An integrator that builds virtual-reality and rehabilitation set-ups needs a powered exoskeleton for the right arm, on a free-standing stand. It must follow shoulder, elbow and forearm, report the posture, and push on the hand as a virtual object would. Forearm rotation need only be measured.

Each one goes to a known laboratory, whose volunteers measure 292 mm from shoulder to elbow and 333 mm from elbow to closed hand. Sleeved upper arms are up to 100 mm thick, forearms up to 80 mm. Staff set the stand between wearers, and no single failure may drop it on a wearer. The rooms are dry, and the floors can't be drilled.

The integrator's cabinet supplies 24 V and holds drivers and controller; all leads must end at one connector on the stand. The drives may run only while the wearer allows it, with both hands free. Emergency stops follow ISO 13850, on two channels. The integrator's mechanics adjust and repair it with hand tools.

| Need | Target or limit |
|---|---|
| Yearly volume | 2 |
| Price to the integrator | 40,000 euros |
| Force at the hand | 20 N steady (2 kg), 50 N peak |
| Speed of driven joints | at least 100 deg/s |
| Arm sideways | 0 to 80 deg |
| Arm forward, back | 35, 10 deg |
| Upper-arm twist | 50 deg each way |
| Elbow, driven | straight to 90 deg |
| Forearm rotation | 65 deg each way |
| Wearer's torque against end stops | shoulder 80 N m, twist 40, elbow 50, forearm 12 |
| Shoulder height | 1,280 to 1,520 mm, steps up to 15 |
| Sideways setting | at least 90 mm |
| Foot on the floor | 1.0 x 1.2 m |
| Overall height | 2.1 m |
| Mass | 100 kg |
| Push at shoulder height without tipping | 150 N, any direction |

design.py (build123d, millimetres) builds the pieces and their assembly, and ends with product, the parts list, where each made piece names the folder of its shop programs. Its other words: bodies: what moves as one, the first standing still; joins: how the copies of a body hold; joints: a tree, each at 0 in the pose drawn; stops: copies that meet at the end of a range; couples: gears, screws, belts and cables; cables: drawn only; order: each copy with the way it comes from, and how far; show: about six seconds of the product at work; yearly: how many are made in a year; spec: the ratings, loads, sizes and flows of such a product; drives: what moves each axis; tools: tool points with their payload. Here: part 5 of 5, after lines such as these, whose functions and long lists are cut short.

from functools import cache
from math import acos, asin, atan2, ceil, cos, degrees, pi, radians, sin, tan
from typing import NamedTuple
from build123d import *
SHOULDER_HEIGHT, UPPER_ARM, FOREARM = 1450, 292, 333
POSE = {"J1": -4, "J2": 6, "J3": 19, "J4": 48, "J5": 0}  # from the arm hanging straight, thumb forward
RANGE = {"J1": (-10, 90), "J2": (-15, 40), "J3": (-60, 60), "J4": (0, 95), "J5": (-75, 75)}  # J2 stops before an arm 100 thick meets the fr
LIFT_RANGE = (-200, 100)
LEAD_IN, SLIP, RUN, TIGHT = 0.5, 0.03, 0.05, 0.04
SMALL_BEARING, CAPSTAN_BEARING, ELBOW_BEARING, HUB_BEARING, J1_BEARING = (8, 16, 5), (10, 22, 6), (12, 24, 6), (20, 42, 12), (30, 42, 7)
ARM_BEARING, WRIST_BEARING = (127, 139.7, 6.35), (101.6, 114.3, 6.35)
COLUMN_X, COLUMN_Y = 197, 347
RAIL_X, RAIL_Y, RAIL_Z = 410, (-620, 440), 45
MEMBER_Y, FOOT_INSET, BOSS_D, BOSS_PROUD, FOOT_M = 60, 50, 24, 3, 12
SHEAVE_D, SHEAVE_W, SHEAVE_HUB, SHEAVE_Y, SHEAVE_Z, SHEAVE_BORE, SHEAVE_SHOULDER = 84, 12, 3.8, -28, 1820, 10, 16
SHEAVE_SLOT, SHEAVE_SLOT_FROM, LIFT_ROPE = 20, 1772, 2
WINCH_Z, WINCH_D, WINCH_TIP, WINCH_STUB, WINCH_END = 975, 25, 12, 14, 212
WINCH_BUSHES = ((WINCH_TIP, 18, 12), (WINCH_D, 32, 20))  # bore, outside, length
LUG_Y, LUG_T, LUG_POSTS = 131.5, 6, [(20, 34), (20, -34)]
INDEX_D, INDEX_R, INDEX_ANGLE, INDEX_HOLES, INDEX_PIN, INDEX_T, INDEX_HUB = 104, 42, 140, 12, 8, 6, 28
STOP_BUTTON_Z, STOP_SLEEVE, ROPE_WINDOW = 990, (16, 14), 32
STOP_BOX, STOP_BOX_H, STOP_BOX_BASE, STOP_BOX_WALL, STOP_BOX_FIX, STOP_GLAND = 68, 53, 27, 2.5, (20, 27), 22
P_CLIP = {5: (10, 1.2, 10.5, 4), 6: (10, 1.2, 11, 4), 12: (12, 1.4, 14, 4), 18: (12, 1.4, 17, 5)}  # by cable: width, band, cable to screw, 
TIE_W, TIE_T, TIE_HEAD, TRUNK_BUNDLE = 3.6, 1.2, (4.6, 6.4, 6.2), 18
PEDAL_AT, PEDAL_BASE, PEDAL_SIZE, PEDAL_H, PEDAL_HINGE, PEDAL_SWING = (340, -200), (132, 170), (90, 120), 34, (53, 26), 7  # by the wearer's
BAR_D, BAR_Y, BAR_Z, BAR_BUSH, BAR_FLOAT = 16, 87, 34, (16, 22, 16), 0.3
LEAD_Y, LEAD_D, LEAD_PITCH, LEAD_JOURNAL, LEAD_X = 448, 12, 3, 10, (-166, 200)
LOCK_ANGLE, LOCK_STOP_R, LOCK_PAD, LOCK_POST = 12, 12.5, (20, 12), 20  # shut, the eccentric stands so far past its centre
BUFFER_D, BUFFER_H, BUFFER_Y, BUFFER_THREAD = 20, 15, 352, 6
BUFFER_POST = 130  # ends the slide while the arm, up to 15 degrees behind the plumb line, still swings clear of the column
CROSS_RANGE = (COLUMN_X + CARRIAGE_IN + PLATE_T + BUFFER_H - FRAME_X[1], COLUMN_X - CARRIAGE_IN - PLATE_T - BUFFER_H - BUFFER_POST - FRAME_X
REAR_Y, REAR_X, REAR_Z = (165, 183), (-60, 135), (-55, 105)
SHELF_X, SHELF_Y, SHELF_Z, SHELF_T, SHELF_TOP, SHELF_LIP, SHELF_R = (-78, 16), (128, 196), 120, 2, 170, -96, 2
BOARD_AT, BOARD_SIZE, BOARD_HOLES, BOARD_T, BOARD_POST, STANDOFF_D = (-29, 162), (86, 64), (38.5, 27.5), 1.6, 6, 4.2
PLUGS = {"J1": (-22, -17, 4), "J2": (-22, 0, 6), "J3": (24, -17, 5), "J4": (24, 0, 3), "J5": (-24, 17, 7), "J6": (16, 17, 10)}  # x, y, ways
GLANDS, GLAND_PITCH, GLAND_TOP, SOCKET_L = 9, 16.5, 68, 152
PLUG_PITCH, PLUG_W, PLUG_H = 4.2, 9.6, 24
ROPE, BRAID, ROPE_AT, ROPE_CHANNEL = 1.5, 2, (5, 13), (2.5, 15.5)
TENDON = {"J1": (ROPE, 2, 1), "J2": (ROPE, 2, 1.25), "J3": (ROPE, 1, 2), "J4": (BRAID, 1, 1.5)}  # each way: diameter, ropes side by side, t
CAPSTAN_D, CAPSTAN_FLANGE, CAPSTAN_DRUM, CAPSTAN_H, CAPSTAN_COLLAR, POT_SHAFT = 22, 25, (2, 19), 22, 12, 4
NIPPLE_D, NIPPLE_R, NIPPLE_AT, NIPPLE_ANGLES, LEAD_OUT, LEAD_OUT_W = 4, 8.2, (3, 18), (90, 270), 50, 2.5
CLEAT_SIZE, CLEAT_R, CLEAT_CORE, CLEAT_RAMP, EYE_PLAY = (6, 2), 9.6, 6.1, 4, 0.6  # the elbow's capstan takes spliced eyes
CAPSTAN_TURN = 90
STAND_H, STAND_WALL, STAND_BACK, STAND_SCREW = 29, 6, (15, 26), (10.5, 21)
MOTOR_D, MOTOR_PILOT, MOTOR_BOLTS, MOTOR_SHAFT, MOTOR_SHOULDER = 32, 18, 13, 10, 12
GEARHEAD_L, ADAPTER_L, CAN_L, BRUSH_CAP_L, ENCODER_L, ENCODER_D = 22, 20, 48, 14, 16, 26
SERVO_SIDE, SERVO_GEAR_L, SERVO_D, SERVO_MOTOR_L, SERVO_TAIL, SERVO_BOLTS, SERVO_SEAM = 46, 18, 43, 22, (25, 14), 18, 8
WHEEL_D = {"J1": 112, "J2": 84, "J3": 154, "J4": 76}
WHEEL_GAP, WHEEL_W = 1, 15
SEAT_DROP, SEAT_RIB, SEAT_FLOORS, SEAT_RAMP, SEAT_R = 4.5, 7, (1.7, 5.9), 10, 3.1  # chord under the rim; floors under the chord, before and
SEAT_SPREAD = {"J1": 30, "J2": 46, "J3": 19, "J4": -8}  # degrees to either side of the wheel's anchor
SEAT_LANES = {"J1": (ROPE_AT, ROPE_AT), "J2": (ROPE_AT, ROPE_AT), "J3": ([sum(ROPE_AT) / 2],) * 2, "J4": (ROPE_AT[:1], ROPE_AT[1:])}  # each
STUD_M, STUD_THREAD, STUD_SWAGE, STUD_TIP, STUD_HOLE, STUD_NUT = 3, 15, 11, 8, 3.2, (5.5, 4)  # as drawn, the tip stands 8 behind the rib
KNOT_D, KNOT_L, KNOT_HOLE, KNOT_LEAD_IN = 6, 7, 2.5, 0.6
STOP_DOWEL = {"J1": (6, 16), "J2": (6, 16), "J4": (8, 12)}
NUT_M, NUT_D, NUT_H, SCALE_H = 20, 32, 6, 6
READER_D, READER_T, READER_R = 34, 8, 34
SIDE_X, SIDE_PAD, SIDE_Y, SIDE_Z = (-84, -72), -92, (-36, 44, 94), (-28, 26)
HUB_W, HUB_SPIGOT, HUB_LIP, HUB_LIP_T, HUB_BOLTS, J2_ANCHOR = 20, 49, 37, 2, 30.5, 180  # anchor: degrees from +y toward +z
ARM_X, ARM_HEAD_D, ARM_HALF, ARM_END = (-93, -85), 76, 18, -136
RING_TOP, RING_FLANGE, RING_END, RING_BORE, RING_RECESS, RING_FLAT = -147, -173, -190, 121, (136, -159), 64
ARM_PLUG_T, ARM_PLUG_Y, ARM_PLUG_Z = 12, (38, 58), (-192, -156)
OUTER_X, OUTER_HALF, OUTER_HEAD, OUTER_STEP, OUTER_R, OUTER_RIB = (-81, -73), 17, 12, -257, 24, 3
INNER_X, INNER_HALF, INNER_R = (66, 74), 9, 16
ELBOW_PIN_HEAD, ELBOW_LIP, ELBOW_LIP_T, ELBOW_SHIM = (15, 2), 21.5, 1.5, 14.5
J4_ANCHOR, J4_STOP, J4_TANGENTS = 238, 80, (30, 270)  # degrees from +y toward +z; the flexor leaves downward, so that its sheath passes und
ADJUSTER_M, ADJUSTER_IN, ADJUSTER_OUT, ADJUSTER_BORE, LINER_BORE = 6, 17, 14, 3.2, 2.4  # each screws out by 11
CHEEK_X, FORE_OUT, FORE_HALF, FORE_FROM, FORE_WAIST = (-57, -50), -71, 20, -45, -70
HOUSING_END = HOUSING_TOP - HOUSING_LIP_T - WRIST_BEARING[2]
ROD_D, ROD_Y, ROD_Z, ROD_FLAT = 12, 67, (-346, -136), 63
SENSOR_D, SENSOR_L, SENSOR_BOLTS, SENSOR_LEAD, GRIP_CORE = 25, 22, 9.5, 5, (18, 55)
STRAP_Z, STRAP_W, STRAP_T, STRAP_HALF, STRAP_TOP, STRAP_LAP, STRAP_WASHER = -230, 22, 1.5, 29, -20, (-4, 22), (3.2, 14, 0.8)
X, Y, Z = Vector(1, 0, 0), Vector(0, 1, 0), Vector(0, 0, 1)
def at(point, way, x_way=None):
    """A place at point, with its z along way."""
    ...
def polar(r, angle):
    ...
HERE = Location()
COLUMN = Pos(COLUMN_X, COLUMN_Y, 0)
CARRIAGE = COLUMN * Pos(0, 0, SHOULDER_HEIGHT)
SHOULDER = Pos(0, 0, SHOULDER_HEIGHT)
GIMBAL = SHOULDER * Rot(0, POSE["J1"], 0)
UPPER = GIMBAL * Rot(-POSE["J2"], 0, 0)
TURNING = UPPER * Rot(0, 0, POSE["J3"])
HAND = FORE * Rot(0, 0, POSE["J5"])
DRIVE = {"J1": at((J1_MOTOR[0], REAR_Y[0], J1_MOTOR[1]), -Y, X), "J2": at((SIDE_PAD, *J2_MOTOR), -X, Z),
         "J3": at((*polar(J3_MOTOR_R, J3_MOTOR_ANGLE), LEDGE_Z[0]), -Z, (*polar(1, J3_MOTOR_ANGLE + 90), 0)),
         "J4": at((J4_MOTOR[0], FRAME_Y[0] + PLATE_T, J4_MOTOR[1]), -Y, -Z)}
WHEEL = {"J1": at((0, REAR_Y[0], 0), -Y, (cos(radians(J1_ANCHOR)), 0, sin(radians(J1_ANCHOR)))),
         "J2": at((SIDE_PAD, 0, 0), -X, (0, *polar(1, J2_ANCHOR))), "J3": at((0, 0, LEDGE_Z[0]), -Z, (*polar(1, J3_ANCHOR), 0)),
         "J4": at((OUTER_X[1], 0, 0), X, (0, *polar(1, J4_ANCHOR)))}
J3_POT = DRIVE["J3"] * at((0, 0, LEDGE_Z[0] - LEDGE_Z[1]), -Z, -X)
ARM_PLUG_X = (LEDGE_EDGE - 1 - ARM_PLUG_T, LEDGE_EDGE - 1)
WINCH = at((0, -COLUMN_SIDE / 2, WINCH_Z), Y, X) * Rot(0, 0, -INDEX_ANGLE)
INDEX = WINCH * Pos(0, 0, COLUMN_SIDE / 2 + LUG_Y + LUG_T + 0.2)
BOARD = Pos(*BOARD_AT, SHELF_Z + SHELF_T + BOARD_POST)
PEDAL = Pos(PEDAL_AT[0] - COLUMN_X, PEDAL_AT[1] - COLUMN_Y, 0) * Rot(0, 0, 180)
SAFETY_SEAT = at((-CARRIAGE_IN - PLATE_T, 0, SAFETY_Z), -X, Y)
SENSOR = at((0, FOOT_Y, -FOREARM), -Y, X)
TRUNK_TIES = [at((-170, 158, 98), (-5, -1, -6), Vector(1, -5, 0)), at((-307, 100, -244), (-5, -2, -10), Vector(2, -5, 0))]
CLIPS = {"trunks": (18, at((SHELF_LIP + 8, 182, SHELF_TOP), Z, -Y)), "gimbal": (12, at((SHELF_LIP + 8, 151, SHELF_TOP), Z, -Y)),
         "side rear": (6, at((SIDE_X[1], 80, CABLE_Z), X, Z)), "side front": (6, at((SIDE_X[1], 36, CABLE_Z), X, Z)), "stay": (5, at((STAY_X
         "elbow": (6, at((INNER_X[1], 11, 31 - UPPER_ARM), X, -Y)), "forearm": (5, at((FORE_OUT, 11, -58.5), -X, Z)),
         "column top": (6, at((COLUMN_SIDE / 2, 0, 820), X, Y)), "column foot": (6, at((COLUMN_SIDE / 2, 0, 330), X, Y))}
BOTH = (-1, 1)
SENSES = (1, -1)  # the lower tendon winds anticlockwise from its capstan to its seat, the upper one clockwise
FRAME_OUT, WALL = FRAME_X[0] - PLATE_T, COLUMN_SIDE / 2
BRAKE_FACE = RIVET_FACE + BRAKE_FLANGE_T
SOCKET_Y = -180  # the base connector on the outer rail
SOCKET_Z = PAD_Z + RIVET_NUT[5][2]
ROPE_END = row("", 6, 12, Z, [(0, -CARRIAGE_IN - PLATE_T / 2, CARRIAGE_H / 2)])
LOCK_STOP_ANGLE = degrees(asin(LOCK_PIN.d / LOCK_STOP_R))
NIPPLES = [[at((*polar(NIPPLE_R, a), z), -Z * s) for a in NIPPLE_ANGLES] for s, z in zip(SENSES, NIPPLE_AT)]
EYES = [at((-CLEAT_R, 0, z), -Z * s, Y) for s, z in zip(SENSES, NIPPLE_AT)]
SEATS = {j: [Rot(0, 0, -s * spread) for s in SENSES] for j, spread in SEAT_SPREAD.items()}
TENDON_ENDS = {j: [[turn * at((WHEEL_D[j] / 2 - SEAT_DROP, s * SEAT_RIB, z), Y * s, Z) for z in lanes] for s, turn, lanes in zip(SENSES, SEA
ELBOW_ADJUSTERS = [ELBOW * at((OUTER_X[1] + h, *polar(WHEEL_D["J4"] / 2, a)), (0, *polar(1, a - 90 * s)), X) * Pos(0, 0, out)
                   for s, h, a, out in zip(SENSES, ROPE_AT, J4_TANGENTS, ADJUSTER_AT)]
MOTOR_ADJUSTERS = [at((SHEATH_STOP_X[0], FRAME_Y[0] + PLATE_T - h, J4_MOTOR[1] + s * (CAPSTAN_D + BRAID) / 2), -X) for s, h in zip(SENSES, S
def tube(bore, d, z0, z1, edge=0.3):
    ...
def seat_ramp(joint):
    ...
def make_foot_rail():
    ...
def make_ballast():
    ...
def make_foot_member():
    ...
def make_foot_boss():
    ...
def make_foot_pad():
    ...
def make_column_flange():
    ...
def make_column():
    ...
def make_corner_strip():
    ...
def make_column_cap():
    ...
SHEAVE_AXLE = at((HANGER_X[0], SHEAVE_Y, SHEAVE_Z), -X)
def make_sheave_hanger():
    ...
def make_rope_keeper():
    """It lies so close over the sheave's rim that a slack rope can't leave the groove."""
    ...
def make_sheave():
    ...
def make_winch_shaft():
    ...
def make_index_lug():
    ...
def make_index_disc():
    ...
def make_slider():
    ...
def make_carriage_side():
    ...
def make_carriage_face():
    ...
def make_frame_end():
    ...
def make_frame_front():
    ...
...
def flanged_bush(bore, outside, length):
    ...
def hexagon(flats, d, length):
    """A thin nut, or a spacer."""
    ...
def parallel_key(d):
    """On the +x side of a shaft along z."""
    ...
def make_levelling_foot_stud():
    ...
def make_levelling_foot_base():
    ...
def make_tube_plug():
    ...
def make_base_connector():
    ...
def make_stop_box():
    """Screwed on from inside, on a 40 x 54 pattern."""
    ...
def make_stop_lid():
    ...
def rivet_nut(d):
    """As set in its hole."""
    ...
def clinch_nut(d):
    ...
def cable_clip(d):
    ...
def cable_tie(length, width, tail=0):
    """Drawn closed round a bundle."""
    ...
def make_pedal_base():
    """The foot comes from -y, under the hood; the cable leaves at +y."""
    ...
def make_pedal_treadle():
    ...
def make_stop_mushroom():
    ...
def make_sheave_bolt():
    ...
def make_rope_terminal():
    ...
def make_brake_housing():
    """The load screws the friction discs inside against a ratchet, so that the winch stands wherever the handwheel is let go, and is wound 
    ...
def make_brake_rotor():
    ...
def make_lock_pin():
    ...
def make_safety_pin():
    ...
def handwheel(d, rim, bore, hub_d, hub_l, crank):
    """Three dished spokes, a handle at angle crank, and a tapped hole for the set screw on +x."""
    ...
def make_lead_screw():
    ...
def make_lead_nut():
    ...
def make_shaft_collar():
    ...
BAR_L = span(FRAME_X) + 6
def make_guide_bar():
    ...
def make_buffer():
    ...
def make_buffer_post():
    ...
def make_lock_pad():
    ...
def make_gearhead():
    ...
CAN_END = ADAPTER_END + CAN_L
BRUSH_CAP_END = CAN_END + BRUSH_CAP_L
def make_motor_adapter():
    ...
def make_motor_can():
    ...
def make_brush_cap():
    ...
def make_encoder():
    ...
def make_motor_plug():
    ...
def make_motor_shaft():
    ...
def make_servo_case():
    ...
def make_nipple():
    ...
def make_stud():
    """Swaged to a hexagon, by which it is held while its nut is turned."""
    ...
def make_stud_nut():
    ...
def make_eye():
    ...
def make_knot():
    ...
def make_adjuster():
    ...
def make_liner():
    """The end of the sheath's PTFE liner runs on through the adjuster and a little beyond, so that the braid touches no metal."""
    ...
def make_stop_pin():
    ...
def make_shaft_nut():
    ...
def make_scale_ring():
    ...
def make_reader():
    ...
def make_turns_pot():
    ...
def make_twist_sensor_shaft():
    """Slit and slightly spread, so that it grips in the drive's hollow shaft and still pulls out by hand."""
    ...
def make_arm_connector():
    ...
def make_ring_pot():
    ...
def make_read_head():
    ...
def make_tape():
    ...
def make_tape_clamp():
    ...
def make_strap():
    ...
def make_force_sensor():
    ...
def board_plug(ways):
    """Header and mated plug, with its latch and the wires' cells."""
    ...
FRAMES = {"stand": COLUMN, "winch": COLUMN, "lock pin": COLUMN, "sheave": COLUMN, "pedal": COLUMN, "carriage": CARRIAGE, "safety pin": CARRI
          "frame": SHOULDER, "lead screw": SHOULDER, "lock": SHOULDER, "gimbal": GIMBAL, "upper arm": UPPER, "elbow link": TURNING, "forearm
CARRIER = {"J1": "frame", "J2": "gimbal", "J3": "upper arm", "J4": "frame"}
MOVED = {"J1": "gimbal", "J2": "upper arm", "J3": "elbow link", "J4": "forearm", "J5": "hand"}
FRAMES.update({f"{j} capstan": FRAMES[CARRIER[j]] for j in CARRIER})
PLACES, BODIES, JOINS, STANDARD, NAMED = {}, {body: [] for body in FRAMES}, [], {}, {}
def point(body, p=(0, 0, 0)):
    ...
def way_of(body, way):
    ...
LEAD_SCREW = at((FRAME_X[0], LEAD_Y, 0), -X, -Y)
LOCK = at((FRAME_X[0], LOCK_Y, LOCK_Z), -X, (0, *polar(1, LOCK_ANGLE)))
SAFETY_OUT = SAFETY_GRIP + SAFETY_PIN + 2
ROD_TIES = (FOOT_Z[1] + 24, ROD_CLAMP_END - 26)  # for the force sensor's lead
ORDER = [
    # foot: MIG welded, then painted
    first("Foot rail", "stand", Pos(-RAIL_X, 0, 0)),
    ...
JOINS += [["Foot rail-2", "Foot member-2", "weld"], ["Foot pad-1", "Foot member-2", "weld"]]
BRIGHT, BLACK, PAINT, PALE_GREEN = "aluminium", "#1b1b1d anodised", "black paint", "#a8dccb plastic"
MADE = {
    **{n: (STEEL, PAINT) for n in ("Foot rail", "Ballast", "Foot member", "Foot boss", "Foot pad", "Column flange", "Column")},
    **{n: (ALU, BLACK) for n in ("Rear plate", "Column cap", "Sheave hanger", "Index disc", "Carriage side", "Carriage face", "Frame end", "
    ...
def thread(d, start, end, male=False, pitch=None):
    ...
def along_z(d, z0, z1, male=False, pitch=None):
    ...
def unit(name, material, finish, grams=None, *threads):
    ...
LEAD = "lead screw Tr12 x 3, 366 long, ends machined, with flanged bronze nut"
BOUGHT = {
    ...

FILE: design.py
    "Rope terminal": unit("swage stud M6 on 2 mm wire rope 7x49", "stainless steel", "stainless steel", 9, along_z(6, 0, -12, True)),
    "Winch front bush": unit("flanged sintered bush 12 x 18 x 12", "sintered bronze", "bronze"), "Winch rear bush": unit("flanged sintered bush 25 x 32 x 20", "sintered bronze", "bronze"),
    "Bar bush": unit("flanged sintered bush 16 x 22 x 16", "sintered bronze", "bronze"),
    "Guide bar": unit(f"hardened and ground shaft 16 x {BAR_L}, ends tapped M8", "hardened shaft steel", "ground steel", None, along_z(8, 0, 20), along_z(8, BAR_L, BAR_L - 20)),
    "Buffer": unit("rubber buffer 20 x 15 with a steel base, tapped M6", "rubber", "black rubber", 12, along_z(6, 0, BUFFER_THREAD)),
    "Buffer post": unit("male-female hexagon standoff M6 x 130, 13 across flats", "aluminium", BRIGHT, None, along_z(6, 0, 12), along_z(6, BUFFER_POST, BUFFER_POST + BUFFER_THREAD - 0.5, True)),
    "Lock pad": unit("urethane rubber buffer 20 x 12, 90 Shore A, with an M6 x 30 stud", "rubber", "black rubber", 14, along_z(6, 0, -LOCK_POST - 10, True)),
    "Lock post": unit("aluminium spacer 6.4 x 20 x 20", "aluminium", BRIGHT),
    "Lead screw": unit(LEAD, "steel C45", "steel", 260), "Lead nut": unit(LEAD, "bronze", "bronze", 60),
    "Shaft collar": unit("shaft collar 10 x 20 x 10, tapped M5", "steel", "zinc steel", 18, thread(5, (10, 0, 5), (5, 0, 5))),
    "Handwheel": unit("three-spoke handwheel 88 with handle, bore 10", "bakelite and steel", "black plastic", 120, thread(5, (12, 0, 8), (5, 0, 8))),
    "Winch handwheel": unit("three-spoke handwheel 140 with handle, bore 14", "bakelite and steel", "black plastic", 290, thread(5, (16, 0, 8), (7, 0, 8))),
    "Lock pin": unit("detent pin 8 x 20 with a knob", "steel", "dark red plastic", 20),
    "Safety pin": unit("ball lock pin 8 x 25, T handle, stainless, 28 kN double shear", "stainless steel 304", "black plastic", 27),
}
PLANNED = {"J1 shaft": [along_z(NUT_M, J1_END - 0.5, J1_END + NUT_H + 1, True, 1)], "J2 axle": [along_z(NUT_M, AXLE_END - 0.5, AXLE_END + NUT_H + 1, True, 1)]}
PIECES = {**{n: {"folder": n.lower().replace(" ", "_"), "material": m, "finish": f, **({"threads": PLANNED[n]} if n in PLANNED else {})} for n, (m, f) in MADE.items()}, **BOUGHT}
for name in ("Wrist strap", "Magnetic tape"):
    PIECES[name]["flexible"] = True

# ================================================================ joints, drives and cables
AXIS = {"J1": Y, "J2": -X, "J3": Z, "J4": -X, "J5": Z}
PARENT = {"J1": "frame", "J2": "gimbal", "J3": "upper arm", "J4": "elbow link", "J5": "forearm"}
CENTRE = {"J1": (0, REAR_Y[0], 0), "J2": (ARM_X[0], 0, 0), "J3": (0, 0, RING_TOP), "J4": (OUTER_X[1], 0, 0), "J5": (0, 0, HOUSING_END)}
WINCH_MM = pi * (WINCH_D + LIFT_ROPE) / 360  # rope a degree
TENDON_RATIO = {j: d / (CAPSTAN_D + TENDON[j][0]) for j, d in WHEEL_D.items()}
CAPSTAN_AXIS = {**AXIS, "J4": Y}
LOCK_OPEN = round(180 - 2 * LOCK_STOP_ANGLE, 1)


def joint(name, kind, on, moves, place, travel=None, **more):
    plane = Plane(place)
    return {"name": name, "type": kind, "on": on, "moves": moves, "at": point(moves, plane.origin), "axis": way_of(moves, plane.z_dir), **({"range": list(travel)} if travel else {}), **more}


JOINTS = [
    joint("lock pin", "slide", "winch", "lock pin", INDEX * Pos(INDEX_R, 0, 0), (0, 30), loose=True),  # it secures a height that the load brake holds already
    joint("winch", "hinge", "stand", "winch", WINCH, [round(v / WINCH_MM, 1) for v in LIFT_RANGE], holds_by=["Load brake housing-1", "Load brake rotor-1"],
          after={"lock pin": 30, "safety pin": SAFETY_OUT}),
    joint("sheave", "hinge", "stand", "sheave", SHEAVE_AXLE),
    joint("pedal", "hinge", "stand", "pedal", PEDAL * at((0, *PEDAL_HINGE), X), (0, PEDAL_SWING), holds_by=["Pedal base-1", "Pedal treadle-1"]),
    joint("lift", "slide", "stand", "carriage", HERE, LIFT_RANGE, holds_by=["Safety pin-1", "Column-1"]),
    joint("safety pin", "slide", "carriage", "safety pin", SAFETY_SEAT, (0, SAFETY_OUT), comes_out=True),  # the head is let down on to it before anybody is strapped in, so that a failed rope drops nothing
    joint("cross slide", "slide", "carriage", "frame", at((0, COLUMN_Y, 0), X), CROSS_RANGE),
    joint("lock", "hinge", "frame", "lock", LOCK, (0, LOCK_OPEN), holds_by=["Lock bar-1", "Lock pad-1"]),
    joint("lead screw", "hinge", "frame", "lead screw", LEAD_SCREW, [v * 360 / LEAD_PITCH for v in CROSS_RANGE], after={"lock": LOCK_OPEN}),
    *(joint(j, "hinge", PARENT[j], MOVED[j], at(CENTRE[j], AXIS[j]), [v - POSE[j] for v in RANGE[j]], **({"holds_by": "hand"} if j == "J5" else {})) for j in AXIS),
    *(joint(f"{j} capstan", "hinge", CARRIER[j], f"{j} capstan", at(DRIVE[j].position, CAPSTAN_AXIS[j]), [(v - POSE[j]) * TENDON_RATIO[j] for v in RANGE[j]]) for j in CARRIER),
]
COUPLES = [
    {"follows": "lift", "drive": "winch", "ratio": WINCH_MM, "cable": True},
    {"follows": "cross slide", "drive": "lead screw", "ratio": LEAD_PITCH / 360, "between": ["Lead nut-1", "Lead screw-1"], "unit": True},
    *({"follows": f"{j} capstan", "drive": j, "ratio": ratio, "cable": True} for j, ratio in TENDON_RATIO.items()),
]
STOPS = [
    *({"joint": "lift", "at": end, "between": ["Carriage face-2", f"Stop sleeve-{k}"]} for k, end in enumerate(LIFT_RANGE, 1)),
    {"joint": "cross slide", "at": CROSS_RANGE[0], "between": ["Buffer-1", "Carriage side-2"]}, {"joint": "cross slide", "at": CROSS_RANGE[1], "between": ["Buffer-3", "Carriage side-1"]},
    *({"joint": "lock", "at": end, "between": [NAMED["lock bar's pin"], NAMED["lock stop"]]} for end in (0, LOCK_OPEN)),
    *({"joint": j, "at": end - POSE[j], "between": [NAMED[f"{j} stop"], slot]} for j, slot in (("J1", "Rear plate-1"), ("J2", "Arm plate-1"), ("J4", "Elbow pulley-1"), ("J5", "Cuff-1")) for end in RANGE[j]),
    *({"joint": "J3", "at": end - POSE["J3"], "between": [f"Stop block-{k}", "Saddle-1"]} for k, end in enumerate(RANGE["J3"], 1)),
]
# At the joint: gear motor x tendon ratio x efficiency. J1 5.5 x 4.77 x 0.96, J2 7.5 x 3.57 x 0.95, J3 2.8 x 6.55 x 0.9;
# Rope that breaks at so many times the rated and the peak pull: J1 6.3 and 3.5, J2 4.7 and 2.6, J3 7.2 and 3.8; J4, at its knot, 6.3 and 3.1.
RATINGS = {"J1": (25, 45, 119), "J2": (25, 45, 117), "J3": (15, 28, 150), "J4": (9.6, 19.5, 170)}  # rated, peak, degrees a second
WEARER = {"J1": 80, "J2": 80, "J3": 40, "J4": 50, "J5": 12}  # N m that a strong wearer puts on the stops
DRIVES = [{"joint": j, "by": [NAMED[f"{j} motor"], NAMED[f"{j} shaft"]], "rated": rated, "peak": peak, "speed": speed, "brake": False} for j, (rated, peak, speed) in RATINGS.items()]


def on(body, *points, frame=None):
    """Points of a cable on one body; a point may be followed by the cable's heading there."""
    place, found = frame or FRAMES[body], []
    for p in points:
        heading = (place * Pos(p[3])).position - place.position if len(p) > 3 else None
        found.append((body, (place * Pos(p[:3])).position, heading))
    return found


def cable(d, finish, *parts):
    stops = [p for part in parts for p in part]
    through = []
    for k, (body, p, heading) in enumerate(stops):
        if heading is None:
            heading = sum(((b - a).normalized() for a, b in ((stops[max(k - 1, 0)][1], p), (p, stops[min(k + 1, len(stops) - 1)][1])) if a != b), Vector())
        through.append([body, [round(v, 2) for v in p], [round(v, 4) for v in heading.normalized()]])
    return {"d": d, "finish": finish, "through": through}


def plug(name, dx=0):
    return on("frame", (PLUGS[name][0] + dx, PLUGS[name][1], BOARD_T + PLUG_H, Z), frame=SHOULDER * BOARD)


def rising(name, dx, r):
    """Out of a plug and over toward -x, on a circle of radius r."""
    x, y, z = PLUGS[name][0] + dx - r, PLUGS[name][1], BOARD_T + PLUG_H
    return on("frame", *((x + polar(r, a)[0], y, z + polar(r, a)[1], Vector(-polar(1, a)[1], 0, polar(1, a)[0])) for a in (0, 45)), frame=SHOULDER * BOARD)


def hanging(*points):
    return on("stand", *points, frame=SHOULDER)


def gland(k, side=-1):
    """In an arch, from one side, into the base connector."""
    y, top = SOCKET_Y + GLAND_PITCH * (k - GLANDS // 2), SOCKET_Z + GLAND_TOP
    return on("stand", (45 * side - RAIL_X, y, top + 75, Vector(-side, 0, -0.3)), (-RAIL_X, y, top + 20, -Z), (-RAIL_X, y, top, -Z))


def through_clip(name, body, way, across=0, up=0):
    d, place = CLIPS[name]
    width, band, *_ = P_CLIP[d]
    middle = (place * Pos(across, 0, band + d / 2 + up)).position
    return on(body, *((*(middle + way * s * width / 3), way) for s in BOTH))


def slack(dy):
    """The loop above the floor that lets the arm reach up and forward with the lift raised."""
    return hanging((-440, dy - 90, -1100), (-450, dy - 130, -1360), (-420, dy - 50, -1440), (-380, dy + 100, -1440), (-335, dy + 155, -1380), (-305, dy + 166, -1270))


def motor_socket(joint, dx):
    """Along the motor into its plug."""
    return on(CARRIER[joint], *((dx, ENCODER_D / 2 + 6.5, STAND_H + z, Z) for z in (CAN_END - 12, BRUSH_CAP_END - 5.5)), frame=FRAMES[CARRIER[joint]] * DRIVE[joint])


def through_tie(k, across, up):
    return on("frame", *((across, up, s * TIE_W / 2, Z) for s in BOTH), frame=SHOULDER * TRUNK_TIES[k])


def round_about(body, frame, r, sense, *stations):
    """A rope's way round a frame's z. Stations: (angle, z)."""
    return on(body, *((*polar(r, a), z, Vector(*polar(1, a + 90 * sense), 0)) for a, z in stations), frame=frame)

def winding(joint, k, rope, leaves):
    """From a nipple or an eye round the capstan to the angle at which the rope leaves it, and the height there."""
    (d, ropes, dead), s, frame = TENDON[joint], SENSES[k], FRAMES[CARRIER[joint]] * DRIVE[joint]
    paid_out = RANGE[joint][s * Plane(DRIVE[joint]).z_dir.dot(CAPSTAN_AXIS[joint]) > 0]
    end, out = (EYES[k] * Pos(-s * (CLEAT_SIZE[0] + BRAID) / 2, 0), 180 + s * CLEAT_OUT) if joint == "J4" else (NIPPLES[k][rope], NIPPLE_ANGLES[rope] + s * LEAD_OUT)
    start, least = CAPSTAN_TURN + out, 360 * dead + abs(paid_out - POSE[joint]) * TENDON_RATIO[joint]
    sweep = least + (s * (leaves - start) - least) % 360
    count, rise = ceil(sweep / 90), ropes * (d + RUN) * sweep / 360
    stations = [(start + s * sweep * n / count, NIPPLE_AT[k] + s * rise * n / count) for n in range(count + 1)]
    held = on(f"{joint} capstan", tuple(end.position), frame=frame * Rot(0, 0, CAPSTAN_TURN))
    return held + round_about(CARRIER[joint], frame, (CAPSTAN_D + d) / 2, s, *stations), stations[-1][1]


def wrapping(joint, k, meets, z_from, rope=0):
    """From the angle at which a rope meets its wheel, over the ramp, to its stud or its knot."""
    s, r, frame, body = SENSES[k], WHEEL_D[joint] / 2, FRAMES[MOVED[joint]] * WHEEL[joint], MOVED[joint]
    (angle, (_, (floor, corner, _))), z_to = seat_ramp(joint), SEAT_LANES[joint][k][rope]
    wrap = (-s * meets - SEAT_SPREAD[joint] - angle) % 360
    count = ceil(wrap / 30)
    stations = [(meets + s * wrap * n / count, z_from + (z_to - z_from) * n / count) for n in range(count + 1)]
    chord = on(body, (floor + TENDON[joint][0] / 2, -s * (corner - SEAT_RAMP * tan(radians(angle / 2))), z_to, Y * s), frame=frame * SEATS[joint][k])
    depths = (-SEAT_RIB - SEAT_R, KNOT_L / 2) if joint == "J4" else (STUD_TIP - STUD_THREAD - STUD_SWAGE,)
    end = on(body, *((0, 0, z, Z) for z in depths), frame=frame * TENDON_ENDS[joint][k][rope])
    free = min(count, 2)
    return round_about(PARENT[joint], frame, r, s, *stations[:free]) + round_about(body, frame, r, s, *stations[free:]) + chord + end


def bearing_of(frame, toward):
    """The angle about a frame's z at which another frame lies."""
    p = (frame.inverse() * toward).position
    return degrees(atan2(p.Y, p.X))


def shoulder_tendon(joint, k, rope):
    d, ropes, _ = TENDON[joint]
    capstan, wheel = FRAMES[CARRIER[joint]] * DRIVE[joint], FRAMES[MOVED[joint]] * WHEEL[joint]
    tangent = SENSES[k] * degrees(acos((WHEEL_D[joint] - CAPSTAN_D - d) / 2 / (capstan.position - wheel.position).length))
    wound = [winding(joint, k, n, bearing_of(capstan, wheel) + 180 + tangent) for n in range(ropes)]
    points, z = sorted(wound, key=lambda w: w[1])[rope]
    return cable(d, WIRE, points, wrapping(joint, k, bearing_of(wheel, capstan) + tangent, (z + SEAT_LANES[joint][k][rope]) / 2, rope))


def sheath(k):
    """From the motor's adjuster, in one wide loop behind the upper arm, to the elbow's."""
    first_bend, middle, last_bend = (((-58, 202, 121), (-134, 145, -108), (-70, 168, -385)), ((-60, 196, 102), (-139, 128, -109), (-80, 156, -334)))[k]
    return [on("frame", (0, 0, ADJUSTER_OUT, Z), frame=SHOULDER * MOTOR_ADJUSTERS[k]), on("frame", first_bend), on("upper arm", middle), on("elbow link", last_bend),
            on("elbow link", (0, 0, ADJUSTER_OUT, -Z), frame=TURNING * ELBOW_ADJUSTERS[k])]


def elbow_tendon(k):
    """The flexor, then the extensor."""
    points, _ = winding("J4", k, 0, (180, 0)[k])
    noses = [on(body, (0, 0, -ADJUSTER_IN - 2, way), frame=FRAMES[body] * places[k]) for body, places, way in (("frame", MOTOR_ADJUSTERS, Z), ("elbow link", ELBOW_ADJUSTERS, -Z))]
    return cable(BRAID, "grey plastic", points, noses[0], *sheath(k), noses[1], wrapping("J4", k, J4_TANGENTS[k] + POSE["J4"] - J4_ANCHOR, ROPE_AT[k]))


def over_sheave():
    r = (SHEAVE_D - 6 + LIFT_ROPE) / 2
    return on("stand", *((0, SHEAVE_Y + polar(r, a)[0], SHEAVE_Z + polar(r, a)[1], Vector(0, *polar(1, a + 90))) for a in (0, 45, 90, 135, 180)))


WIRE, BLACK_CABLE, GREY_CABLE, RIBBON = "stainless steel", "black rubber", "#a5a5a5 plastic", PALE_GREEN
ARM_PLUG = (sum(ARM_PLUG_X) / 2, sum(ARM_PLUG_Y) / 2)
TRUNK = [(-230, 140, -34), (-264, 120, -158), (-362, 70, -343), (-422, 40, -415), (-477, 10, -480), (-545, -5, -640), (-530, 20, -900), (-420, 80, -1120)]


def trunk(part, dx, dy):
    """The upper part rides with the cross frame; the bow below it takes up the lift."""
    points = [(x + dx, y + dy, z) for x, y, z in TRUNK]
    return (on("frame", *points[:-2]) + hanging(*points[-2:]))[part]


def tied_trunk(dx, dy, *in_tie):
    """Down through both cable ties."""
    return through_tie(0, *in_tie) + trunk(slice(2), dx, dy) + through_tie(1, *in_tie) + trunk(slice(2, None), dx, dy)


def elbow_lead(dy):
    """The hanging part of a lead from the elbow."""
    points = [(x, y + dy, z) for x, y, z in ((-60, 58, -380), (-67, 54, -452), (-103, 45, -517), (-204, 20, -536), (-320, -10, -556), (-400, -10, -700))]
    return on("elbow link", points[0], frame=SHOULDER) + on("upper arm", points[1], frame=SHOULDER) + hanging(*points[2:]) + slack(dy)


# The drivers, supplies, safety relay and contactors stand in a cabinet of their own, behind the base connector.
# No mains reaches the robot; its frame is bonded to the cabinet's earth through that connector's housing.
# 24 V 30 A motor rail: through two contactors in series and a 5 A slow fuse each to four drivers (brushed on J1, J3 and J4, brushless on J2); a stop shorts the windings.
#   Each driver gives 4.2 A for long and 8 A for 2 s, by an I2t limit. All motor cores are 0.75 mm2 and bear 6 A for long.
#   Motor trunk (9 cores and a screen) to plug J5; from the board, plugs J1 to J4 feed the motors of the joints J1 to J4.
# 24 V 0.5 A logic rail: grey lead to plug J6; behind a 0.5 A fuse and a diode, the board's regulator gives 5 V 0.5 A to four motor encoders, two ring readers and the twist sensor.
#   Their signals go back by plug J6: motor encoders and Hall sensors in the signal trunk, the joint sensors in the second grey lead.
# 5 V 0.2 A from the converter in the base connector's housing, which the logic rail feeds: the elbow sensor, the forearm read head and the force sensor,
#   each on a lead of its own from there. The cabinet gets this 5 V too, as the reference for the elbow and force signals.
#   The force sensor's six bridges go to the cabinet's amplifier; the controller moves the arm by them (admittance control) and limits the force at hand and wrist.
#   Grip and strap, which alone hold the wearer, are both on the sensed side. The rings only surround the limb: a push on them shows as motor current
#   beyond what the arm's weight and the sensor account for, and stops the drives. The elbow's slot ends at 95 degrees, before the rings close to under 25.
#   The column stands behind the hanging arm, so J2's slot ends at -15. The controller halts J2 at -13 and J4 at 93, short of their slots' ends.
# Stop circuit, 24 V, two channels with cross-short detection: each runs through one NC contact of both mushrooms (column and pedal's hood) and one enabling contact
#   of the pedal to the safety relay, which the watchdog also holds in. The relay has an output to each contactor, and checks their mirror contacts before every start.
#   The drives run only with the pedal half down: let go or trodden through, it stops them. The joints have no brakes, and there are no fans.
CABLES = [
    cable(LIFT_ROPE, WIRE, on("winch", ((WINCH_D + LIFT_ROPE) / 2, -10, WINCH_Z, Z)), over_sheave(), on("carriage", (0, 0, 30, -Z), frame=CARRIAGE * ROPE_END.places[0])),
    # tendons
    *(shoulder_tendon(j, k, rope) for j in ("J1", "J2", "J3") for k in (0, 1) for rope in range(TENDON[j][1])),
    *(elbow_tendon(k) for k in (0, 1)), *(cable(5, BLACK_CABLE, *sheath(k)) for k in (0, 1)),
    cable(9.5, BLACK_CABLE, rising("J5", 0, 28), through_clip("trunks", "frame", -X, 4.2), on("frame", (-126, 170, 160)), tied_trunk(0, 0, 4.6, 0), gland(0)),
    cable(8, BLACK_CABLE, rising("J6", -12, 27), through_clip("trunks", "frame", -X, -4.9), on("frame", (-127, 181, 160)), tied_trunk(-2, 10, -5.2, 0), gland(1)),
    cable(5, GREY_CABLE, rising("J6", 0, 18), on("frame", (-58, 188, 171)), through_clip("trunks", "frame", -X, -1, -6), on("frame", (-122, 174, 153)), through_tie(0, -1, 6.6),
          on("frame", (-196, 132, 23), (-204, 110, -68), (-235, 100, -140), (-290, 96, -192)), through_tie(1, -1, 6.6),
          on("frame", (-352, 64, -298), (-356, 44, -340), (-338, 34, -378), (-335, 22, -416), (-376, 10, -442), (-445, 0, -450)), trunk(slice(5, None), -8, -8), gland(2)),
    cable(5, GREY_CABLE, rising("J6", 12, 36), through_clip("trunks", "frame", -X, -1, 6), on("frame", (-131, 177, 166)), tied_trunk(-9, 2, -1, -6.6), gland(3)),
    # J1 motor, its encoder and the J1 ring reader
    cable(4, BLACK_CABLE, plug("J1", 5), on("frame", (-34, 130, 170), (-12, 118, 142), (14, 112, 110), (38, 96, 99)), motor_socket("J1", -3)),
    cable(3, RIBBON, plug("J1"), on("frame", (-38, 128, 175), (-9, 119, 148), (18, 115, 114), (45, 99, 101)), motor_socket("J1", 3)),
    cable(3, GREY_CABLE, plug("J1", -5), on("frame", (-60, 128, 168), (-66, 114, 138), (-68, 128, 104), (-68, 160, 92), (-68, 188, 60), (-50, 192, -10), (-READER_D / 2, 190, -READER_R, X))),
    # J2 servo
    cable(6, BLACK_CABLE, rising("J2", 0, 20), through_clip("gimbal", "frame", -X, -3), on("frame", (-170, 115, 175, Vector(0, -3, -1))),
          on("gimbal", (0, SERVO_D / 2 + 4, STAND_H + SERVO_GEAR_L + SERVO_MOTOR_L / 2 + 5, -Z), frame=GIMBAL * DRIVE["J2"])),
    # J4 motor and its encoder
    cable(4, BLACK_CABLE, plug("J4", -3), on("frame", (14, 156, 182), (54, 140, 166)), motor_socket("J4", -3)),
    cable(3, RIBBON, plug("J4", 3), on("frame", (22, 160, 176), (60, 142, 152)), motor_socket("J4", 3)),
    # The arm's lead comes round the outside of the gimbal and runs in two clips under the band, out of the way of the J1 motor and of the wearer.
    # Its round plug goes through the hollow J2 axle to the arm connector, which feeds the J3 motor, its encoder, the twist sensor and the J2 ring reader.
    cable(6, BLACK_CABLE, rising("J3", 0, 32), through_clip("gimbal", "frame", -X, 3), on("frame", (-115, 143, 162), (-120, 134, 90), (-118, 132, 24)), on("gimbal", (-104, 128, -32), (-78, 114, -34)),
          through_clip("side rear", "gimbal", -Y), through_clip("side front", "gimbal", -Y),
          on("gimbal", (-68, 13, -13, Vector(0, -1, 1)), (-73, 4, -4, Vector(-1.4, -1, 1)), (SIDE_X[0] - 2, 0, 0, -X), (SIDE_X[0] - AXLE_END - NUT_H, 0, 0, -X)),
          on("upper arm", (-139, 1, -7, Vector(-1, 0, -1)), (-146, 4, -26), (-148, 22, -82), (-152, 54, -145), (-154, 86, -210), (-152, 106, -282), (-142, 86, -316), (-131, 56, -294), (-123, 47, -240), (*ARM_PLUG, ARM_PLUG_Z[0], Z))),
    *(cable(d, RIBBON, on("upper arm", (ARM_PLUG[0] + dx, ARM_PLUG_Y[1] - 3, ARM_PLUG_Z[0], -Z)), motor_socket("J3", -dx)) for d, dx in ((4, -3), (3, 3))),
    cable(3, GREY_CABLE, on("upper arm", (ARM_PLUG_X[0] + 3, ARM_PLUG[1] + 4, ARM_PLUG_Z[1], Z), (-118, 55, -126)), on("upper arm", (0, 11, 34, -Y), frame=UPPER * J3_POT)),
    cable(3, GREY_CABLE, on("upper arm", (ARM_PLUG_X[0] + 3, ARM_PLUG[1] - 4, ARM_PLUG_Z[1], Z), (-116, 32, -112), (-112, 9, -76), (ARM_X[0] - HUB_W - READER_T / 2, 0, -READER_R - READER_D / 2, Z))),
    # elbow sensor and forearm read head
    cable(6, BLACK_CABLE, on("elbow link", (INNER_X[1] + 3, 11, 7 - UPPER_ARM, Z)), through_clip("elbow", "elbow link", Z), on("elbow link", (78, 18, -243, Vector(0, 1, 1)), (76, 38, -235), (58, 80, -268), (24, 100, -330)),
          elbow_lead(0), gland(4)),
    cable(5, GREY_CABLE, on("forearm", (FORE_OUT - 2.5, -9, -76, Z)), through_clip("forearm", "forearm", Y), on("forearm", (-75, 27, -65, Vector(0, 1, -1)), (-76, 36, -87)),
          on("forearm", (-48, -100, -425), frame=SHOULDER), on("elbow link", (-76, -110, -512), frame=SHOULDER), hanging((-117, -120, -599), (-167, -130, -661), (-242, -128, -690), (-360, -100, -770)), slack(16), gland(6)),
    # force sensor: along the rod, in a loop for the forearm's twist to the inner link, and down with the elbow sensor's lead
    cable(SENSOR_LEAD, BLACK_CABLE, on("hand", (*polar(SENSOR_D / 2, 35), 3.5, Vector(*polar(1, 35), 0)), frame=HAND * SENSOR),
          on("hand", (22, 48, -315), (21, 60, -292), *(((ROD_D + SENSOR_LEAD) / 2, ROD_Y, z, Z) for z in ROD_TIES), (15, 82, -171), (64, 130, -156)), on("forearm", (77, 16, -96)),
          through_clip("stay", "forearm", Z), on("forearm", (69, 16, -33, Vector(0, 1, 0.6)), (62, 52, -8)), on("elbow link", (26, 98, -337)), elbow_lead(-6), gland(5)),
    # stop button and pedal
    cable(6, GREY_CABLE, on("stand", (WALL + STOP_BOX_BASE / 2, 0, STOP_BUTTON_Z - STOP_BOX / 2 - STOP_GLAND, -Z)), through_clip("column top", "stand", -Z),
          through_clip("column foot", "stand", -Z), on("stand", (66, -40, 220), (30, -92, 150), (-130, -115, 140), (-290, -128, 205)), gland(7, 1)),
    cable(7, BLACK_CABLE, on("stand", (0, PEDAL_HINGE[0] + 15, 10, Y), frame=COLUMN * PEDAL),
          on("stand", (185, -685, 4), (295, -650, 4), (345, -400, 4), (320, -170, 4), (180, -116, 4), (-180, -114, 4), (-290, -114, 70), (-320, -114, 190)), gland(8, 1)),
]


def copies(piece, shape):
    return [place * shape for place in PLACES[piece]]


def standard(piece):
    return copies(piece, fastener(*STANDARD[piece]))


if __name__ == "__main__":
    assembly = Compound(children=[
        *copies("Foot rail", make_foot_rail()),  # Foot rail
        *copies("Ballast", make_ballast()),  # Ballast
        *copies("Foot member", make_foot_member()),  # Foot member
        *copies("Foot boss", make_foot_boss()),  # Foot boss
        *copies("Foot pad", make_foot_pad()),  # Foot pad
        *copies("Tube plug", make_tube_plug()),  # Tube plug
        *copies("Lock nut", hexagon(18, FOOT_M, 6)),  # Lock nut
        *copies("Levelling foot stud", make_levelling_foot_stud()),  # Levelling foot stud
        *copies("Levelling foot base", make_levelling_foot_base()),  # Levelling foot base
        *copies("Rivet nut M5", rivet_nut(5)),  # Rivet nut M5
        *copies("Base connector", make_base_connector()),  # Base connector
        *copies("Pedal base", make_pedal_base()),  # Pedal base
        *copies("Pedal treadle", make_pedal_treadle()),  # Pedal treadle
        *copies("Pedal stop button", make_stop_mushroom()),  # Pedal stop button
        *copies("Column flange", make_column_flange()),  # Column flange
        *copies("Column", make_column()),  # Column
        *copies("Rivet nut M6", rivet_nut(6)),  # Rivet nut M6
        *copies("Corner strip", make_corner_strip()),  # Corner strip
        *copies("Stop sleeve", revolved(tube(6.4, STOP_SLEEVE[0], 0, STOP_SLEEVE[1]))),  # Stop sleeve
        *copies("Carriage side", make_carriage_side()),  # Carriage side
        *copies("Gib nut", hexagon(13, 8, 4)),  # Gib nut
        *copies("Slider", make_slider()),  # Slider
        *copies("Bar bush", flanged_bush(*BAR_BUSH)),  # Bar bush
        *copies("Carriage face", make_carriage_face()),  # Carriage face
        *copies("Rope terminal", make_rope_terminal()),  # Rope terminal
        *copies("Lock post", revolved(tube(6.4, LOCK_PAD[0], 0, LOCK_POST))),  # Lock post
        *copies("Lock pad", make_lock_pad()),  # Lock pad
        *copies("Safety pin", make_safety_pin()),  # Safety pin
        *copies("Sheave hanger", make_sheave_hanger()),  # Sheave hanger
        *copies("Sheave", make_sheave()),  # Sheave
        *copies("Sheave bolt", make_sheave_bolt()),  # Sheave bolt
        *copies("Column cap", make_column_cap()),  # Column cap
        *copies("Rope keeper", make_rope_keeper()),  # Rope keeper
        *copies("Winch front bush", flanged_bush(*WINCH_BUSHES[0])),  # Winch front bush
        *copies("Winch rear bush", flanged_bush(*WINCH_BUSHES[1])),  # Winch rear bush
        *copies("Winch shaft", make_winch_shaft()),  # Winch shaft
        *copies("Winch key", parallel_key(WINCH_STUB)),  # Winch key
        *copies("Load brake housing", make_brake_housing()),  # Load brake housing
        *copies("Load brake rotor", make_brake_rotor()),  # Load brake rotor
        *copies("Lug post", revolved(tube(6.4, 16, 0, LUG_Y - BRAKE_FACE))),  # Lug post
        *copies("Index lug", make_index_lug()),  # Index lug
        *copies("Index disc", make_index_disc()),  # Index disc
        *copies("Winch handwheel", handwheel(140, 15, WINCH_STUB, 32, 26, 300)),  # Winch handwheel
        *copies("Lock pin", make_lock_pin()),  # Lock pin
        *copies("Stop button box", make_stop_box()),  # Stop button box
        *copies("Stop button lid", make_stop_lid()),  # Stop button lid
        *copies("Stop button", make_stop_mushroom()),  # Stop button
        *copies("Cable clip 6", cable_clip(6)),  # Cable clip 6
        *copies("Lead nut", make_lead_nut()),  # Lead nut
        *copies("Lead screw", make_lead_screw()),  # Lead screw
        *copies("Guide bar", make_guide_bar()),  # Guide bar
        *copies("Frame end", make_frame_end()),  # Frame end
        *copies("Buffer", make_buffer()),  # Buffer
        *copies("Buffer post", make_buffer_post()),  # Buffer post
        *copies("Lock bar", make_lock_bar()),  # Lock bar
        *copies("Frame back", make_frame_back()),  # Frame back
        *copies("Lead screw bush", make_lead_screw_bush()),  # Lead screw bush
        *copies("Shaft collar", make_shaft_collar()),  # Shaft collar
        *copies("Handwheel", handwheel(88, 12, LEAD_JOURNAL, 24, HANDWHEEL_HUB, 180)),  # Handwheel
        *copies("Rear plate", make_rear_plate()),  # Rear plate
        *copies("J1 bearing outer ring", bearing_ring(J1_BEARING, True)),  # J1 bearing outer ring
        *copies("J1 bearing inner ring", bearing_ring(J1_BEARING, False)),  # J1 bearing inner ring
        *copies("J1 cover", make_j1_cover()),  # J1 cover
        *copies("Gimbal band", make_gimbal_band()),  # Gimbal band
        *copies("Front bearing outer ring", bearing_ring(SMALL_BEARING, True)),  # Front bearing outer ring
        *copies("Front bearing inner ring", bearing_ring(SMALL_BEARING, False)),  # Front bearing inner ring
        *copies("J1 wheel", make_j1_wheel()),  # J1 wheel
        *copies("J1 shaft", make_j1_shaft()),  # J1 shaft
        *copies("Stop dowel", hardened_dowel(*STOP_DOWEL["J1"])),  # Stop dowel
        *copies("Elbow stop dowel", hardened_dowel(*STOP_DOWEL["J4"])),  # Elbow stop dowel
        *copies("J1 washer", make_j1_washer()),  # J1 washer
        *copies("Scale ring", make_scale_ring()),  # Scale ring
        *copies("Shaft nut", make_shaft_nut()),  # Shaft nut
        *copies("Ring reader", make_reader()),  # Ring reader
        *copies("Bridge", make_bridge()),  # Bridge
        *copies("Support block", make_support_block()),  # Support block
        *copies("Beam", make_beam()),  # Beam
        *copies("Capstan bearing outer ring", bearing_ring(CAPSTAN_BEARING, True)),  # Capstan bearing outer ring
        *copies("Capstan bearing inner ring", bearing_ring(CAPSTAN_BEARING, False)),  # Capstan bearing inner ring
        *copies("Shoulder gearhead", make_gearhead()),  # Shoulder gearhead
        *copies("Shoulder motor adapter", make_motor_adapter()),  # Shoulder motor adapter
        *copies("Shoulder motor", make_motor_can()),  # Shoulder motor
        *copies("Shoulder brush cap", make_brush_cap()),  # Shoulder brush cap
        *copies("Shoulder encoder", make_encoder()),  # Shoulder encoder
        *copies("Shoulder motor plug", make_motor_plug()),  # Shoulder motor plug
        *copies("Shoulder gearhead shaft", make_motor_shaft()),  # Shoulder gearhead shaft
        *copies("Motor stand", make_motor_stand()),  # Motor stand
        *copies("Capstan", make_capstan()),  # Capstan
        *copies("Capstan key", parallel_key(MOTOR_SHAFT)),  # Capstan key
        *copies("Tendon nipple", make_nipple()),  # Tendon nipple
        *copies("Tendon stud", make_stud()),  # Tendon stud
        *copies("Tendon nut", make_stud_nut()),  # Tendon nut
        *copies("Elbow capstan", make_elbow_capstan()),  # Elbow capstan
        *copies("Tendon eye", make_eye()),  # Tendon eye
        *copies("Tendon knot", make_knot()),  # Tendon knot
        *copies("Front leg", make_front_leg()),  # Front leg
        *copies("Front pin", make_front_pin()),  # Front pin
        *copies("Guard", make_guard()),  # Guard
        *copies("Frame front", make_frame_front()),  # Frame front
        *copies("Motor upright", make_motor_upright()),  # Motor upright
        *copies("Sheath stop", make_sheath_stop()),  # Sheath stop
        *copies("Sheath adjuster", make_adjuster()),  # Sheath adjuster
        *copies("Sheath end", make_liner()),  # Sheath end
        *copies("Shelf post", revolved(tube(4.3, 10, 0, SHELF_Z - REAR_Z[1]))),  # Shelf post
        *copies("Shelf", make_shelf()),  # Shelf
        *copies("Board standoff", revolved(tube(3, STANDOFF_D, 0, BOARD_POST + SHELF_T, 0.05))),  # Board standoff
        *copies("Clinch nut M5", clinch_nut(5)),  # Clinch nut M5
        *copies("Clinch nut M4", clinch_nut(4)),  # Clinch nut M4
        *copies("Junction board", make_junction_board()),  # Junction board
        *copies("Plug 6 way", board_plug(3)),  # Plug 6 way
        *copies("Plug 8 way", board_plug(4)),  # Plug 8 way
        *copies("Plug 10 way", board_plug(5)),  # Plug 10 way
        *copies("Plug 12 way", board_plug(6)),  # Plug 12 way
        *copies("Plug 14 way", board_plug(7)),  # Plug 14 way
        *copies("Plug 20 way", board_plug(10)),  # Plug 20 way
        *copies("Cable clip 18", cable_clip(18)),  # Cable clip 18
        *copies("Cable clip 12", cable_clip(12)),  # Cable clip 12
        *copies("White cable tie", cable_tie(TRUNK_BUNDLE, TRUNK_BUNDLE)),  # White cable tie
        *copies("Black cable tie", cable_tie(TRUNK_BUNDLE, TRUNK_BUNDLE, tail=45)),  # Black cable tie
        *copies("Side plate", make_side_plate()),  # Side plate
        *copies("J2 axle", make_j2_axle()),  # J2 axle
        *copies("J2 hub", make_j2_hub()),  # J2 hub
        *copies("Hub bearing outer ring", bearing_ring(HUB_BEARING, True)),  # Hub bearing outer ring
        *copies("Hub bearing inner ring", bearing_ring(HUB_BEARING, False)),  # Hub bearing inner ring
        *copies("Arm plate", make_arm_plate()),  # Arm plate
        *copies("Servo case", make_servo_case()),  # Servo case
        *copies("Servo shaft", make_motor_shaft()),  # Servo shaft
        *copies("Servo block", make_servo_block()),  # Servo block
        *copies("Sleeve", make_sleeve()),  # Sleeve
        *copies("Arm outer clamp", make_arm_outer_clamp()),  # Arm outer clamp
        *copies("Arm bearing outer ring", bearing_ring(ARM_BEARING, True)),  # Arm bearing outer ring
        *copies("Arm bearing inner ring", bearing_ring(ARM_BEARING, False)),  # Arm bearing inner ring
        *copies("Arm inner clamp", make_arm_inner_clamp()),  # Arm inner clamp
        *copies("Arm ring", make_arm_ring()),  # Arm ring
        *copies("Stop pin", make_stop_pin()),  # Stop pin
        *copies("Saddle", make_saddle()),  # Saddle
        *copies("Motor ledge", make_motor_ledge()),  # Motor ledge
        *copies("Stop block", make_stop_block()),  # Stop block
        *copies("Outer elbow link", make_outer_elbow_link()),  # Outer elbow link
        *copies("Elbow pin", make_elbow_pin()),  # Elbow pin
        *copies("Twist gearhead", make_gearhead()),  # Twist gearhead
        *copies("Twist motor adapter", make_motor_adapter()),  # Twist motor adapter
        *copies("Twist motor", make_motor_can()),  # Twist motor
        *copies("Twist brush cap", make_brush_cap()),  # Twist brush cap
        *copies("Twist encoder", make_encoder()),  # Twist encoder
        *copies("Twist motor plug", make_motor_plug()),  # Twist motor plug
        *copies("Twist gearhead shaft", make_motor_shaft()),  # Twist gearhead shaft
        *copies("Twist sensor", make_turns_pot()),  # Twist sensor
        *copies("Twist sensor shaft", make_twist_sensor_shaft()),  # Twist sensor shaft
        *copies("Arm connector", make_arm_connector()),  # Arm connector
        *copies("Elbow shim", revolved(tube(ELBOW_BEARING[0] + 0.1, ELBOW_SHIM, 0, WHEEL_GAP + ELBOW_LIP_T, 0.1))),  # Elbow shim
        *copies("Forearm housing", make_forearm_housing()),  # Forearm housing
        *copies("Elbow pulley", make_elbow_pulley()),  # Elbow pulley
        *copies("Elbow bearing outer ring", bearing_ring(ELBOW_BEARING, True)),  # Elbow bearing outer ring
        *copies("Elbow bearing inner ring", bearing_ring(ELBOW_BEARING, False)),  # Elbow bearing inner ring
        *copies("Outer forearm link", make_outer_forearm_link()),  # Outer forearm link
        *copies("Inner forearm link", make_inner_forearm_link()),  # Inner forearm link
        *copies("Cuff", make_cuff()),  # Cuff
        *copies("Magnetic tape", make_tape()),  # Magnetic tape
        *copies("Tape clamp", make_tape_clamp()),  # Tape clamp
        *copies("Forearm outer clamp", make_forearm_outer_clamp()),  # Forearm outer clamp
        *copies("Wrist bearing outer ring", bearing_ring(WRIST_BEARING, True)),  # Wrist bearing outer ring
        *copies("Wrist bearing inner ring", bearing_ring(WRIST_BEARING, False)),  # Wrist bearing inner ring
        *copies("Forearm inner clamp", make_forearm_inner_clamp()),  # Forearm inner clamp
        *copies("Read head", make_read_head()),  # Read head
        *copies("Elbow washer", revolved(tube(6.4, ELBOW_SHIM, 0, 1.5, 0.1))),  # Elbow washer
        *copies("Inner elbow link", make_inner_elbow_link()),  # Inner elbow link
        *copies("Elbow sensor", make_ring_pot()),  # Elbow sensor
        *copies("Elbow sensor rotor", revolved(tube(ELBOW_BEARING[0] - TIGHT, 17, 0.3, 6))),  # Elbow sensor rotor
        *copies("Cable clip 5", cable_clip(5)),  # Cable clip 5
        *copies("Sheath fork", make_sheath_fork()),  # Sheath fork
        *copies("Rod clamp", make_rod_clamp()),  # Rod clamp
        *copies("Rod", make_rod()),  # Rod
        *copies("Grip", make_grip()),  # Grip
        *copies("Grip foot", make_grip_foot()),  # Grip foot
        *copies("Force sensor", make_force_sensor()),  # Force sensor
        *copies("Grip core", revolved(tube(6.4, GRIP_CORE[0], 0, GRIP_CORE[1]))),  # Grip core
        *copies("Wrist rest", make_wrist_rest()),  # Wrist rest
        *copies("Wrist strap", make_strap()),  # Wrist strap

        *copies("Strap washer", revolved(tube(*STRAP_WASHER[:2], 0, STRAP_WASHER[2], 0.1))),  # Strap washer
        *copies("Rod cable tie", cable_tie(ROD_D + SENSOR_LEAD, ROD_D)),  # Rod cable tie
        *standard("Countersunk screw M4x8"),  # Countersunk screw M4x8
        *standard("Countersunk screw M4x10"),  # Countersunk screw M4x10
        *standard("Countersunk screw M4x12"),  # Countersunk screw M4x12
        *standard("Countersunk screw M4x16"),  # Countersunk screw M4x16
        *standard("Countersunk screw M5x20"),  # Countersunk screw M5x20
        *standard("Dowel 3x8"),  # Dowel 3x8
        *standard("Dowel 3x16"),  # Dowel 3x16
        *standard("Dowel 4x10"),  # Dowel 4x10
        *standard("Dowel 4x12"),  # Dowel 4x12
        *standard("Dowel 4x20"),  # Dowel 4x20
        *standard("Dowel 4x28"),  # Dowel 4x28
        *standard("Dowel 5x12"),  # Dowel 5x12
        *standard("Dowel 5x16"),  # Dowel 5x16
        *standard("Dowel 6x36"),  # Dowel 6x36
        *standard("Set screw M5x5"),  # Set screw M5x5
        *standard("Set screw M5x8"),  # Set screw M5x8
        *standard("Set screw M5x10"),  # Set screw M5x10
        *standard("Set screw M6x8"),  # Set screw M6x8
        *standard("Set screw M8x16"),  # Set screw M8x16
        *standard("Cap screw M2.5x8"),  # Cap screw M2.5x8
        *standard("Cap screw M3x8"),  # Cap screw M3x8
        *standard("Cap screw M3x12"),  # Cap screw M3x12
        *standard("Cap screw M4x8"),  # Cap screw M4x8
        *standard("Cap screw M4x12"),  # Cap screw M4x12
        *standard("Cap screw M4x16"),  # Cap screw M4x16
        *standard("Cap screw M4x20"),  # Cap screw M4x20
        *standard("Cap screw M4x25"),  # Cap screw M4x25
        *standard("Cap screw M4x35"),  # Cap screw M4x35
        *standard("Cap screw M5x14"),  # Cap screw M5x14
        *standard("Cap screw M5x16"),  # Cap screw M5x16
        *standard("Cap screw M5x20"),  # Cap screw M5x20
        *standard("Cap screw M5x30"),  # Cap screw M5x30
        *standard("Cap screw M6x20"),  # Cap screw M6x20
        *standard("Cap screw M6x35"),  # Cap screw M6x35
        *standard("Cap screw M6x70"),  # Cap screw M6x70
        *standard("Cap screw M6x100"),  # Cap screw M6x100
        *standard("Cap screw M8x25"),  # Cap screw M8x25
        *standard("Cap screw M8x40"),  # Cap screw M8x40
        *standard("Cap screw M8x50"),  # Cap screw M8x50
        *standard("Cap screw M10x25"),  # Cap screw M10x25
        *standard("Button screw M3x8"),  # Button screw M3x8
        *standard("Button screw M3x20"),  # Button screw M3x20
        *standard("Button screw M4x8"),  # Button screw M4x8
        *standard("Button screw M4x16"),  # Button screw M4x16
        *standard("Button screw M4x20"),  # Button screw M4x20
        *standard("Button screw M4x25"),  # Button screw M4x25
        *standard("Button screw M5x8"),  # Button screw M5x8
        *standard("Button screw M5x12"),  # Button screw M5x12
        *standard("Button screw M5x16"),  # Button screw M5x16
        *standard("Button screw M6x10"),  # Button screw M6x10
        *standard("Button screw M6x16"),  # Button screw M6x16
        *standard("Button screw M6x25"),  # Button screw M6x25
        *standard("Button screw M8x25"),  # Button screw M8x25
    ])

product = {
    "name": "Arm exoskeleton on a column stand",
    "yearly": 2,
    "pieces": PIECES,
    "bodies": BODIES,
    "joins": JOINS,
    "joints": JOINTS,
    "couples": COUPLES,
    "stops": STOPS,
    "drives": DRIVES,
    "tools": [{"on": "Grip-1", "at": point("hand", (0, 0, -FOREARM)), "payload_kg": 2}],
    "cables": CABLES,
    "order": ORDER,
    "show": [
        {"move": {"J2": 32, "J4": -30, "J5": 40}, "seconds": 1.3},
        {"move": {"J1": 45, "J3": -45, "J4": 30, "J5": -50}, "seconds": 1.4},
        {"move": {"J1": 65, "J2": -18, "J3": -20, "J4": 44, "J5": 20}, "seconds": 1.3},
        {"move": {"J1": 20, "J2": 25, "J3": 20, "J4": 20, "J5": 60}, "seconds": 1.2},
        {"move": {"J1": 0, "J2": 0, "J3": 0, "J4": 0, "J5": 0}, "seconds": 1.2},
    ],
    "spec": {"grams": 85000, "volts": 24,
             "loads": [{"on": "Grip-1", "newtons": 50, "way": [0, 0, -1], "at": point("hand", (0, 0, -FOREARM))},
                       *({"joint": j, "newton_metres": torque} for j, torque in WEARER.items())]},
}
